**Kick-off: rear anti-roll bar link**

Our passenger-car customer needs a short link between each end of the rear anti-roll bar and the lower suspension arm. It is pushed and pulled whenever the car rolls. An axle takes two identical links, and we plan for 600,000 links a year.

**Fixed by the car**
- One M10 bolt at each end. The bolt axes are 63 mm apart (±1 mm) and cross at 90° (±2°).
- Each bolt clamps the joint between bracket faces 38 mm apart, with 35 to 45 kN of preload. The brackets reach 20 mm round the bolt.
- Room for the link at rest: 120 x 55 x 55 mm.

**Loads and motion**
- 2.8 kN along the link, both ways, with a factor of 1.5 against yield at 80 °C.
- 770 N along either bolt, without a joint working loose in the link.
- Each end twists 15° each way about its bolt and tilts 8° each way, with no hard contact at full load.
- Twisting one end by 15° takes no more than 15 N·m, so that the link doesn't stiffen the suspension.
- Each end gives no more than 1.2 mm at 2.8 kN, or the bar acts late.

**Use**
- Under the car: -40 to 80 °C, salt water, grit and ozone.
- No rattle, and as little road noise into the bar as we can manage.
- 200,000 km without service or grease. The link is replaced as a whole.

**Targets**
- Mass: 150 g at most, without bolts.
- Price: €2.20 delivered. Bring the number of parts and operations into the first discussion.

Processes and suppliers are open. Please come back with a layout, the sums behind it, and a plain list of what still has to be tested.

## Design

## What the joints have to do

The link itself is simple: 2.8 kN in push and pull over 63 mm. The ends are harder. Because the bolts cross, a swing that twists one end tilts the other, so each joint needs both motions. It must also stay quiet for 200,000 km without grease.

The bolt clamps the joint's core. At the lowest preload, friction on two faces holds 2 x 0.15 x 35 kN = 10.5 kN, so the core stays still and all motion happens outside it.

## Rubber or a ball

| Choice | Option | Verdict |
|---|---|---|
| Joint | Ball with a through bore. With a 20 mm neck and 21 mm width it is √(20² + 21²) = 29 mm across, which fits the room | Loses: two boots an end, grease for life, and play as it wears |
| Joint | Rubber bonded between two sleeves | Chosen: nothing slides, and the rubber seals itself and damps noise |
| Body | Aluminium forging with bored eyes and pressed-in bushings | Loses: at the same size, about 49 cm³ x (2.7 - 1.36) g/cm³ adds 66 g and gives 212 g. A slimmer one would save part of that, but boring and pressing still cost money |
| Body | Glass-filled nylon moulded round the finished bushings | Chosen: one shot makes the body and fixes both joints |
| Rubber | Cured directly in the body's eyes | Loses: the large crossed body would occupy the press for the whole cure, and nothing would squeeze the rubber afterwards |
| Rubber | Cured as a separate small bushing | Chosen, at the price of an outer sleeve |

Cure time supports the last choice. At about 5 minutes each, 1.2 million rings need 100,000 cavity-hours a year, so the cavities should be small and many.

## The core under the bolt

The bore is 10.2 mm for the M10 bolt, and the length is the brackets' 38 mm. With an outside diameter of 20 mm and 0.2 mm chamfers, each end face has π/4 x (19.6² - 10.6²) = 213 mm². At 45 kN that is 211 MPa, which aged 6061-T6 aluminium bears at room temperature, with yield at about 240 MPa or more.

Steel would bear it easily, but two steel cores of this size add 2 x 8.8 cm³ x 5.15 g/cm³ = 91 g and break the mass target. Thinner ones would press harder on the brackets.

## How thick the rubber must be

Tilt and load set the wall. At 8° the outer sleeve's rim comes about 1.5 mm closer to the core. The load adds about 0.8 mm, and a 1 mm rubber skin covers the core there. The sum is about 3.3 mm. I choose a wall of 3.2 mm, with a 26.4 mm bore round the 20 mm core, and let the soft skin take the rest.

The rim's inner edge is rounded to 1.2 mm. At full tilt and load the hard pieces keep 0.9 mm between them, while the skin just touches the rim.

The rubber is 15.5 mm long between the floors of its end grooves. With a shear modulus of 0.8 MPa, the twist rate is 4π x 0.8 x 15.5 / (1/10² - 1/13.1²) = 37 N·m per radian, or 0.65 N·m a degree. That makes about 10 N·m at 15°. I estimate the radial rate at 3,500 N/mm.

The grooves let the rubber bulge and relieve the bond's edges. The skin runs on almost to the ends of the core and keeps salt water off the bond, but leaves the clamp faces bare.

## Eyes without thick lumps

Each eye is a square on its corner, 47 mm across the flats, with large radii. It reaches 26.6 mm from the bolt at the side lobes and 24.1 mm at the nose. The body is therefore 111 x 53 x 53 mm.

Strength sets this size. Nobody can see in a finished link whether body and sleeve have fused, so the eye must hold without it. At 44 mm across the flats I estimate a factor of only 1.2 then. At 47 mm the body's section at the flats, less the grooves for the sleeve's ribs, grows from 119 to 150 mm², and the lobes and nose gain as large a share. That gives 1.2 x 150 / 119 = 1.5.

Round a plain 31 mm sleeve the lobes would be 11 mm thick. Thick nylon cools slowly and forms voids. So the outer sleeve carries three ribs that follow the eye's outline 5.5 mm inside it. They take up part of the bulk, and they key the sleeve against twist and push. Each rib has about 419 mm² of flank, so 770 N along the bolt presses them with only 0.6 MPa.

The ribs are longer on the waist side, so the bushing must lie one way round. A rubber pip on the skin marks that angle, and a notch in the body mould takes it.

## A waist that can be moulded

The waist is 21 x 21 mm outside. Solid, it would be the worst lump of all. Four pockets, two beside each eye and opening along that eye's bolt, are 4 mm wide, go 6 mm deep and leave an 8.8 mm web between each pair. No lump in the waist is then thicker than about 11 mm.

Larger pockets would cool faster but cut the load path where they cross. At 11.4 mm wide and 9 mm deep, with 1 mm between the crossed pairs, only about 97 mm² would run straight through. That means 2,800 / 97 = 29 MPa, which is the nylon's fatigue strength before any notch effect.

With the small pockets and 4 mm between the crossed pairs, about 340 mm² run straight through, so 2,800 / 340 = 8.2 MPa. I estimate that the rounded corners raise this 2.5 times, to 21 MPa. The price is 4 g of nylon and a longer cooling time.

## Pieces and how they are made

| Piece | Count | Material | Process | What it asks of the shape |
|---|---|---|---|---|
| Body | 1 | PA6-GF30 | Injection moulded round both bushings; two halves and two slides | 1° draft in the pockets; 2 mm edge radii, where the tool parts meet |
| Inner sleeve | 2 | Aluminium 6061-T6 | Cold extruded from both ends, pierced, heat treated, faced, tumbled | Straight, no undercut |
| Rubber ring | 2 | Natural rubber, 55 Shore A, with antiozonant | Vulcanised between the primed sleeves | Grooves open along the axis; skin 0.9 to 1 mm |
| Outer sleeve | 2 | PA6-GF30 | Injection moulded; two halves and two cores | 0.5° draft in the bore, 2° on the ribs |

The price aim decides the core's process too. Turning it from solid bar would cut the whole bore to chips, (10.2/20)² = 26% of the bar. Extruding and piercing saves most of that.

The body is gated on one nose and vented on the other, where the melt meets behind the bushing. The wall outside the sleeve's barrel is 8.6 mm there, against 8 mm at the flats. Nylon shrinks by about 0.5%, so the tool's nests stand at 63.3 mm.

Only primer, adhesive and raw material are bought. The bolts belong to the car.

## Order of assembly

1. Blast and prime the bonding faces of the sleeves.
2. Set an inner and an outer sleeve concentric in the rubber mould, then inject and cure the ring.
3. Lay two warm bushings in the body mould, crossed, each pip in its notch.
4. Inject the body. Its pressure and shrinkage should close the middle of each outer sleeve by about 0.2 mm a side, which squeezes the rubber by some 6%.
5. Cut the gate; gauge centre distance and angle.
6. On the car, tighten both bolts at ride height, so that the rubber rests untwisted.

## Check against the brief

| Target | Verdict |
|---|---|
| M10 bolts, 38 mm brackets, 63 mm centres, 90° | Met: 10.2 mm bore, 38 mm cores, 63 mm (±1 mm) and 90° (±2°) as drawn. Shrinkage moves the centres by only 0.3 mm; warp of the angle is to be gauged |
| Clear of the brackets | Met by the sum: at 8° the eye's edge is at most 14.1 mm from the joint's middle, and 770 N along the bolt adds 770 / (2π x 0.8 x 15.5 / ln 1.31) = 2.7 mm; the bracket is at 19 mm |
| Room 120 x 55 x 55 mm | Met as drawn: 111 x 53 x 53 mm, which leaves 0.9 mm a side across the eyes |
| Preload 45 kN | Not shown at 80 °C. Cold, it is 211 MPa on the core's ends, against a yield of about 240 MPa. Heat lowers the yield, and the core outgrows a steel bolt by 38 x 60 x 0.000011 = 0.025 mm, which adds preload. This must be worked out with the bolt's stiffness; the core may need a stronger alloy |
| 2.8 kN with a factor of 1.5 | To be tested. I estimate a factor of 2 if body and sleeve fuse, and 1.5 in the eye if they don't, with nothing to spare. Neither is shown for the weld line at the vented nose, where few fibres cross; it must be calculated, and the nose lengthened if it is too weak |
| 770 N along a bolt | To be tested, both push-out and the bond's life. The sums give 0.6 MPa on the ribs and 770 / (2π x 10 x 15.5) = 0.8 MPa of shear at the inner bond |
| 15° twist, at most 15 N·m | Met by the sum at room temperature: about 10 N·m. Rubber stiffens in the cold, so -40 °C is to be tested; if it stiffens by more than half, the compound must change |
| 8° tilt without hard contact | Met by the sum: 0.9 mm left at full load |
| Give of at most 1.2 mm | To be tested: 2,800 / 3,500 = 0.8 mm |
| No rattle, little road noise | No loose joint that could rattle; noise to be tested |
| Temperature, salt, grit, ozone | To be tested; no steel in the link to rust, but the core's bare ends touch the car's steel and may need a coating against galvanic corrosion |
| 200,000 km without service | To be tested. The sum gives 21 MPa at the pocket corners, without the rubber's bending, against a fatigue strength of 25 to 30 MPa |
| Mass 150 g | Met by the volumes, with little to spare: 146 g |
| €2.20 | Not costed; quotes are needed for the seven pieces and about a dozen kinds of operation. Served by the one-shot body, the extruded cores and the lack of boots and grease |

**Weak spots, all still open; the link can't be released until they have passed their tests**
- **Pocket corners.** 21 MPa is only a sixth below the lower end of the reversed fatigue strength of moist, warm PA6-GF30 (25 to 30 MPa), and the notch factor of 2.5 is an estimate. The sum also leaves out the bending from the twisted and tilted rubber. A stress calculation must cover both before the tools are cut; if it finds more than 25 MPa, the pockets must be smaller or their corners rounder. Links must then run a million cycles at full load, moist and warm, because one that snaps in a bend upsets the car's handling at once.
- **Sleeve and body.** Whether they fuse decides if the eye has strength to spare or just the factor of 1.5. The first samples must be cut open, also to look for voids in the thick nylon, and pulled. Some of them need a release agent on the sleeves, to show what the eye holds without fusion. Such links must also run the million cycles, because a factor of 1.5 against yield doesn't prove the eye's life.
- **Squeeze in the rubber.** 0.2 mm is less than the 0.8 mm of give, so at full load the unloaded side is in tension and relies on its bond. The bond must outlast the same million cycles; if it tears, the ring must be longer, so that it gives less.

design.py (build123d, millimetres) builds the pieces and their assembly, and ends with product, the parts list, where each made piece names the folder of its shop programs. Its other words: bodies: what moves as one, the first standing still; joins: how the copies of a body hold; joints: a tree, each at 0 in the pose drawn; order: each copy with the way it comes from, and how far; show: about six seconds of the product at work; stands: false if it is held, hung or bolted down; mounted: what a wall, door or bench holds; part_of: the larger machine; carries: the load of its use; yearly: how many are made in a year; spec: the ratings, loads, sizes and flows of such a product.

FILE: design.py
"""Rear anti-roll bar link: a glass-filled nylon body moulded round two crossed, bonded rubber bushings."""
from math import asin, atan2, degrees, hypot, radians, sqrt, tan

from build123d import *


CENTRES = 63  # between the bolt axes
WIDTH = 21  # of eye and waist

# Body: each eye is a square on its corner, with large radii
EYE_FLATS = 47  # strong enough even if the body doesn't fuse to the sleeve
NOSE_R, LOBE_R, WAIST_R = 22, 16, 16
EDGE_R = 2
MOUTH_D, MOUTH_DEPTH = 33, 0.6  # chamfered step round the sleeve's rim
POCKET_START, POCKET_W, POCKET_DEPTH, POCKET_DRAFT = 2, 4, 6, 1  # the far cheeks have the same pockets
POCKET_R, POCKET_TIP_R, POCKET_FLOOR_R, POCKET_EDGE_R = 1.5, 1.5, 1, 0.4
SEAM_D, SEAM_W, SEAM_START, SEAM_DEPTH = 36, 14, -1.5, 0.1  # keyhole seam round eye and pocket
SEAM_R, SEAM_BLEND_R = 3, 8

# Inner sleeve
BORE = 10.2  # takes an M10 bolt
INNER_D, INNER_L = 20, 38  # a bolt preload of 35 to 45 kN presses the ends with 165 to 210 MPa
INNER_CHAMFER = 0.2

# Outer sleeve: moulded nylon, with rims that round over into the groove
OUTER_D, OUTER_BORE, OUTER_L, BORE_DRAFT = 31, 26.4, 21.5, 0.5
RIM_R, RIM_INNER_R = 0.8, 1.2
# Its ribs follow the eye: they key it against twist and push, and keep the body's wall even
RIBS, RIB_PITCH, RIB_ROOT, RIB_DRAFT = 3, 5.5, 2.2, 2
RIB_COVER, RIB_REACH, RIB_CORNER_R, RIB_R = 5.5, 20.5, 1.5, 0.6

# Rubber ring, 55 Shore A: about 3,500 N/mm radially, and 0.7 Nm a degree in twist.
# Ring and outer sleeve are drawn as cured; the body's shot closes the sleeve's middle by 0.2 a side and so presses the ring
SKIN, SKIN_ROOT, SKIN_EDGE_R = 0.9, 1, 0.5  # keeps salt water off the bond
LIP = 0.4  # it runs out well below the outer sleeve's rim, which leaves room for full tilt under full load
RUBBER_L = 15.5  # between the floors of the grooves
PIP_D, PIP_R, PIP_ANGLE, PIP_TOP = 3, 10.1, 228, 15.5  # rib on the skin

EYE_X = CENTRES / 2
CORNER = EYE_FLATS / sqrt(2)
ENDS = (Location(), Rot(90, 0, 180))  # the bar end is the arm end, reversed and turned a quarter
EYES = [end * Pos(EYE_X, 0) for end in ENDS]
BUSHINGS = [EYES[0] * Rot(180, 0, 0), EYES[1]]
CHEEKS = [Plane(end * Rot(side, 0, 0)).offset(WIDTH / 2 - SEAM_DEPTH) for end in ENDS for side in (0, 180)]


def eye_outline():
    """Half of the link, from the middle of the waist to the nose."""
    side = [(0, WIDTH / 2), (EYE_X - CORNER + WIDTH / 2, WIDTH / 2), (EYE_X, CORNER)]
    with BuildSketch() as outline:
        with BuildLine():
            FilletPolyline(*side, (EYE_X + CORNER, 0), *[(x, -y) for x, y in reversed(side)],
                           radius=[WAIST_R, LOBE_R, NOSE_R, LOBE_R, WAIST_R])
            Line((0, -WIDTH / 2), (0, WIDTH / 2))
        make_face()
    return outline.sketch


def make_body():
    with BuildSketch() as mouth:
        Circle(MOUTH_D / 2)
    with BuildSketch() as pocket:
        with Locations((POCKET_START, 0)):
            Rectangle(EYE_X, POCKET_W, align=(Align.MIN, Align.CENTER))
        with Locations((EYE_X, 0)):
            Circle(EYE_FLATS / 2, mode=Mode.SUBTRACT)
        fillet(pocket.vertices().group_by(Axis.X)[-1], POCKET_TIP_R)
        fillet(pocket.vertices().group_by(Axis.X)[0], POCKET_R)
    with BuildSketch() as seam:
        with Locations((SEAM_START, 0)):
            RectangleRounded(EYE_X, SEAM_W, SEAM_R, align=(Align.MIN, Align.CENTER))
        with Locations((EYE_X, 0)):
            Circle(SEAM_D / 2)
        fillet(seam.vertices().filter_by_position(Axis.X, EYE_X - SEAM_D / 2, EYE_X), SEAM_BLEND_R)
    with BuildPart() as core:
        extrude(pocket.sketch, -POCKET_DEPTH, taper=POCKET_DRAFT)
        fillet(core.edges().group_by(Axis.Z)[0], POCKET_FLOOR_R)
    with BuildPart() as half:
        extrude(eye_outline(), WIDTH / 2, both=True)
        fillet(half.edges().filter_by(Plane.XY).filter_by(Plane.YZ, reverse=True), EDGE_R)
        with Locations((EYE_X, 0)):
            Hole(OUTER_D / 2)
            add(make_outer_sleeve(), mode=Mode.SUBTRACT)
    with BuildPart() as body:
        with Locations(*ENDS):
            add(half.part)
        for cheek in CHEEKS:
            extrude(cheek * seam.sketch, EDGE_R, mode=Mode.SUBTRACT)
            extrude(cheek * Pos(EYE_X, 0) * mouth.sketch, -MOUTH_DEPTH, taper=45, mode=Mode.SUBTRACT)
            add(cheek * core.part, mode=Mode.SUBTRACT)
            fillet(body.edges(Select.LAST).group_by(Axis(cheek.origin, cheek.z_dir))[-1], POCKET_EDGE_R)
    return body.part


def make_inner_sleeve():
    with BuildPart() as sleeve:
        Cylinder(INNER_D / 2, INNER_L)  # straight under the rubber
        Hole(BORE / 2)
        chamfer(sleeve.edges().filter_by(GeomType.CIRCLE), INNER_CHAMFER)
    return sleeve.part


def rib_outline():
    """Inside the eye's outline, about the bolt's axis, and cut off short of the pocket."""
    with BuildSketch() as outline:
        with Locations((-EYE_X, 0)):
            add(eye_outline())
        offset(amount=-RIB_COVER)
        split(bisect_by=Plane.YZ.offset(-RIB_REACH))
        fillet(outline.vertices().group_by(Axis.X)[0], RIB_CORNER_R)
    return outline.sketch


def make_outer_sleeve():
    root, end = OUTER_D / 2, OUTER_L / 2
    middle = OUTER_BORE / 2 - end * tan(radians(BORE_DRAFT))
    with BuildPart() as sleeve:
        with BuildSketch(Plane.XZ) as section:
            with BuildLine():
                FilletPolyline((middle, 0), (OUTER_BORE / 2, end), (root, end), (root, 0), radius=[RIM_INNER_R, RIM_R])
                mirror(about=Plane.XZ)
            make_face()
            with Locations((root, 0)), GridLocations(0, RIB_PITCH, 1, RIBS):
                Trapezoid(RIB_ROOT, RIB_REACH - root + RIB_COVER, 90 - RIB_DRAFT, rotation=-90, align=(Align.CENTER, Align.MIN))
            fillet(section.vertices(Select.LAST).group_by(Axis.X)[0], RIB_R)
        revolve()
        extrude(rib_outline(), end, both=True, mode=Mode.INTERSECT)
        fillet(sleeve.edges(Select.LAST).filter_by(Axis.Z, reverse=True), RIB_R)
    return sleeve.part


def make_rubber_ring():
    skin, skin_top = INNER_D / 2 + SKIN_ROOT, INNER_L / 2 - INNER_CHAMFER
    bond, lip = OUTER_BORE / 2, OUTER_BORE / 2 - LIP
    groove_r = (lip - skin) / 2
    groove_z = RUBBER_L / 2 + groove_r
    with BuildPart() as ring:
        with PolarLocations(PIP_R, 1, PIP_ANGLE):
            Cylinder(PIP_D / 2, PIP_TOP, align=(Align.CENTER, Align.CENTER, Align.MIN))
        fillet(ring.edges().sort_by(Axis.Z)[-1], SKIN_EDGE_R)
        with BuildSketch(Plane.XZ):
            with BuildLine():
                FilletPolyline((0, skin_top), (INNER_D / 2 + SKIN, skin_top), (skin, groove_z), radius=SKIN_EDGE_R)
                ThreePointArc((skin, groove_z), (skin + groove_r, RUBBER_L / 2), (lip, groove_z))
                Polyline((lip, groove_z), (bond, groove_z), (bond, 0), (0, 0), (0, skin_top))
            make_face()
            mirror(about=Plane.XZ)
        revolve()
        Hole(INNER_D / 2)
        add(make_outer_sleeve(), mode=Mode.SUBTRACT)
    return ring.part


FOOT = Vector(EYE_X + INNER_D / 2 - INNER_CHAMFER, 0, -INNER_L / 2)
RUN, RISE = FOOT.X + EYE_X, -FOOT.Z - (CORNER - LOBE_R * sqrt(2))
LEAN = Rot(0, degrees(asin(LOBE_R / hypot(RUN, RISE)) - atan2(RISE, RUN)), 0)
POSE = Pos(0, 0, -(LEAN * Pos(FOOT)).position.Z) * LEAN
ARM, BAR = (Plane(POSE * eye) for eye in EYES)

if __name__ == "__main__":
    inner, rubber, outer = make_inner_sleeve(), make_rubber_ring(), make_outer_sleeve()
    assembly = Compound(children=[
        POSE * make_body(),  # Body-1
        *[POSE * place * inner for place in BUSHINGS],  # Inner sleeve
        *[POSE * place * rubber for place in BUSHINGS],  # Rubber ring
        *[POSE * place * outer for place in BUSHINGS],  # Outer sleeve
    ])

TWIST, TILT = 15, 8  # degrees each way that the rubber allows
ROLL_LOAD, AXIAL_LOAD = 2800, 770  # newtons along the link, both ways, and along a bolt


def flex(name, on, moves, eye, bolt, angle, ring):
    """The rubber of one eye gives about the direction of one bolt, and springs back."""
    return {"name": name, "type": "hinge", "on": on, "moves": moves, "at": eye.origin, "axis": bolt.z_dir,
            "range": [-angle, angle], "flexes": ring}


product = {
    "name": "Car anti-roll bar link",
    "yearly": 600000,
    "part_of": "car rear suspension",
    "stands": False,
    "mounted": ["Inner sleeve-1"],
    "pieces": {
        "Body": {"folder": "body", "material": "PA6-GF30", "finish": "#3a393c plastic"},
        "Inner sleeve": {"folder": "inner_sleeve", "material": "aluminium 6061-T6", "finish": "aluminium"},  # extruded soft, then solution treated, quenched and aged
        "Rubber ring": {"folder": "rubber_ring", "material": "rubber NR", "finish": "black rubber"},  # with carbon black and antiozonant
        "Outer sleeve": {"folder": "outer_sleeve", "material": "PA6-GF30", "finish": "#4a4a4a plastic"},
    },
    "bodies": {  # a ring shears between its sleeves and is no rigid body
        "arm sleeve": ["Inner sleeve-1"],
        "arm rubber": ["Rubber ring-1"],
        "link": ["Body-1", "Outer sleeve-1", "Outer sleeve-2"],
        "bar rubber": ["Rubber ring-2"],
        "bar sleeve": ["Inner sleeve-2"],
    },
    "joins": [
        *[[f"Rubber ring-{n}", f"{side} sleeve-{n}", "overmould"] for n in (1, 2) for side in ("Inner", "Outer")],
        *[["Body-1", f"Outer sleeve-{n}", "overmould"] for n in (1, 2)],
    ],
    "joints": [
        # Each bushing tilts in every direction, also about the link's length
        # The link has no stops: those of the suspension end its travel.
        flex("arm tilt", "arm rubber", "link", ARM, BAR, TILT, "Rubber ring-1"),
        flex("arm twist", "arm sleeve", "arm rubber", ARM, ARM, TWIST, "Rubber ring-1"),
        flex("bar tilt", "link", "bar rubber", BAR, ARM, TILT, "Rubber ring-2"),
        flex("bar twist", "bar rubber", "bar sleeve", BAR, BAR, TWIST, "Rubber ring-2"),
    ],
    "order": [
        *[{"group": f"bushing {n}", "steps": [
            {"put": [f"Inner sleeve-{n}", f"Outer sleeve-{n}"]},
            {"put": [f"Rubber ring-{n}"], "from": gate, "travel": INNER_L}]} for n, gate in ((1, -ARM.z_dir), (2, BAR.z_dir))],
        {"put": ["@bushing 1", "@bushing 2"]},
        {"put": ["Body-1"], "from": BAR.x_dir, "travel": 2 * CENTRES},  # injected from the nose, round both bushings
    ],
    "show": [  # a swing that twists one bushing tilts the other
        *[{"move": {"arm twist": way * TWIST, "bar tilt": -way * TILT}, "seconds": 1} for way in (1, -1, 0)],
        *[{"move": {"bar twist": way * TWIST, "arm tilt": -way * TILT}, "seconds": 1} for way in (1, -1, 0)],
    ],
    "carries": [{"on": ["Inner sleeve-2"], "newtons": ROLL_LOAD, "way": BAR.x_dir}],
    "spec": {"use": "car, outdoor", "celsius": [-40, 80], "grams": 146, "loads": [
        *[{"on": "Inner sleeve-2", "newtons": ROLL_LOAD, "way": BAR.x_dir * way, "at": BAR.origin} for way in (1, -1)],
        {"on": "Body-1", "newtons": AXIAL_LOAD, "way": ARM.z_dir, "at": ARM.origin}]},
}
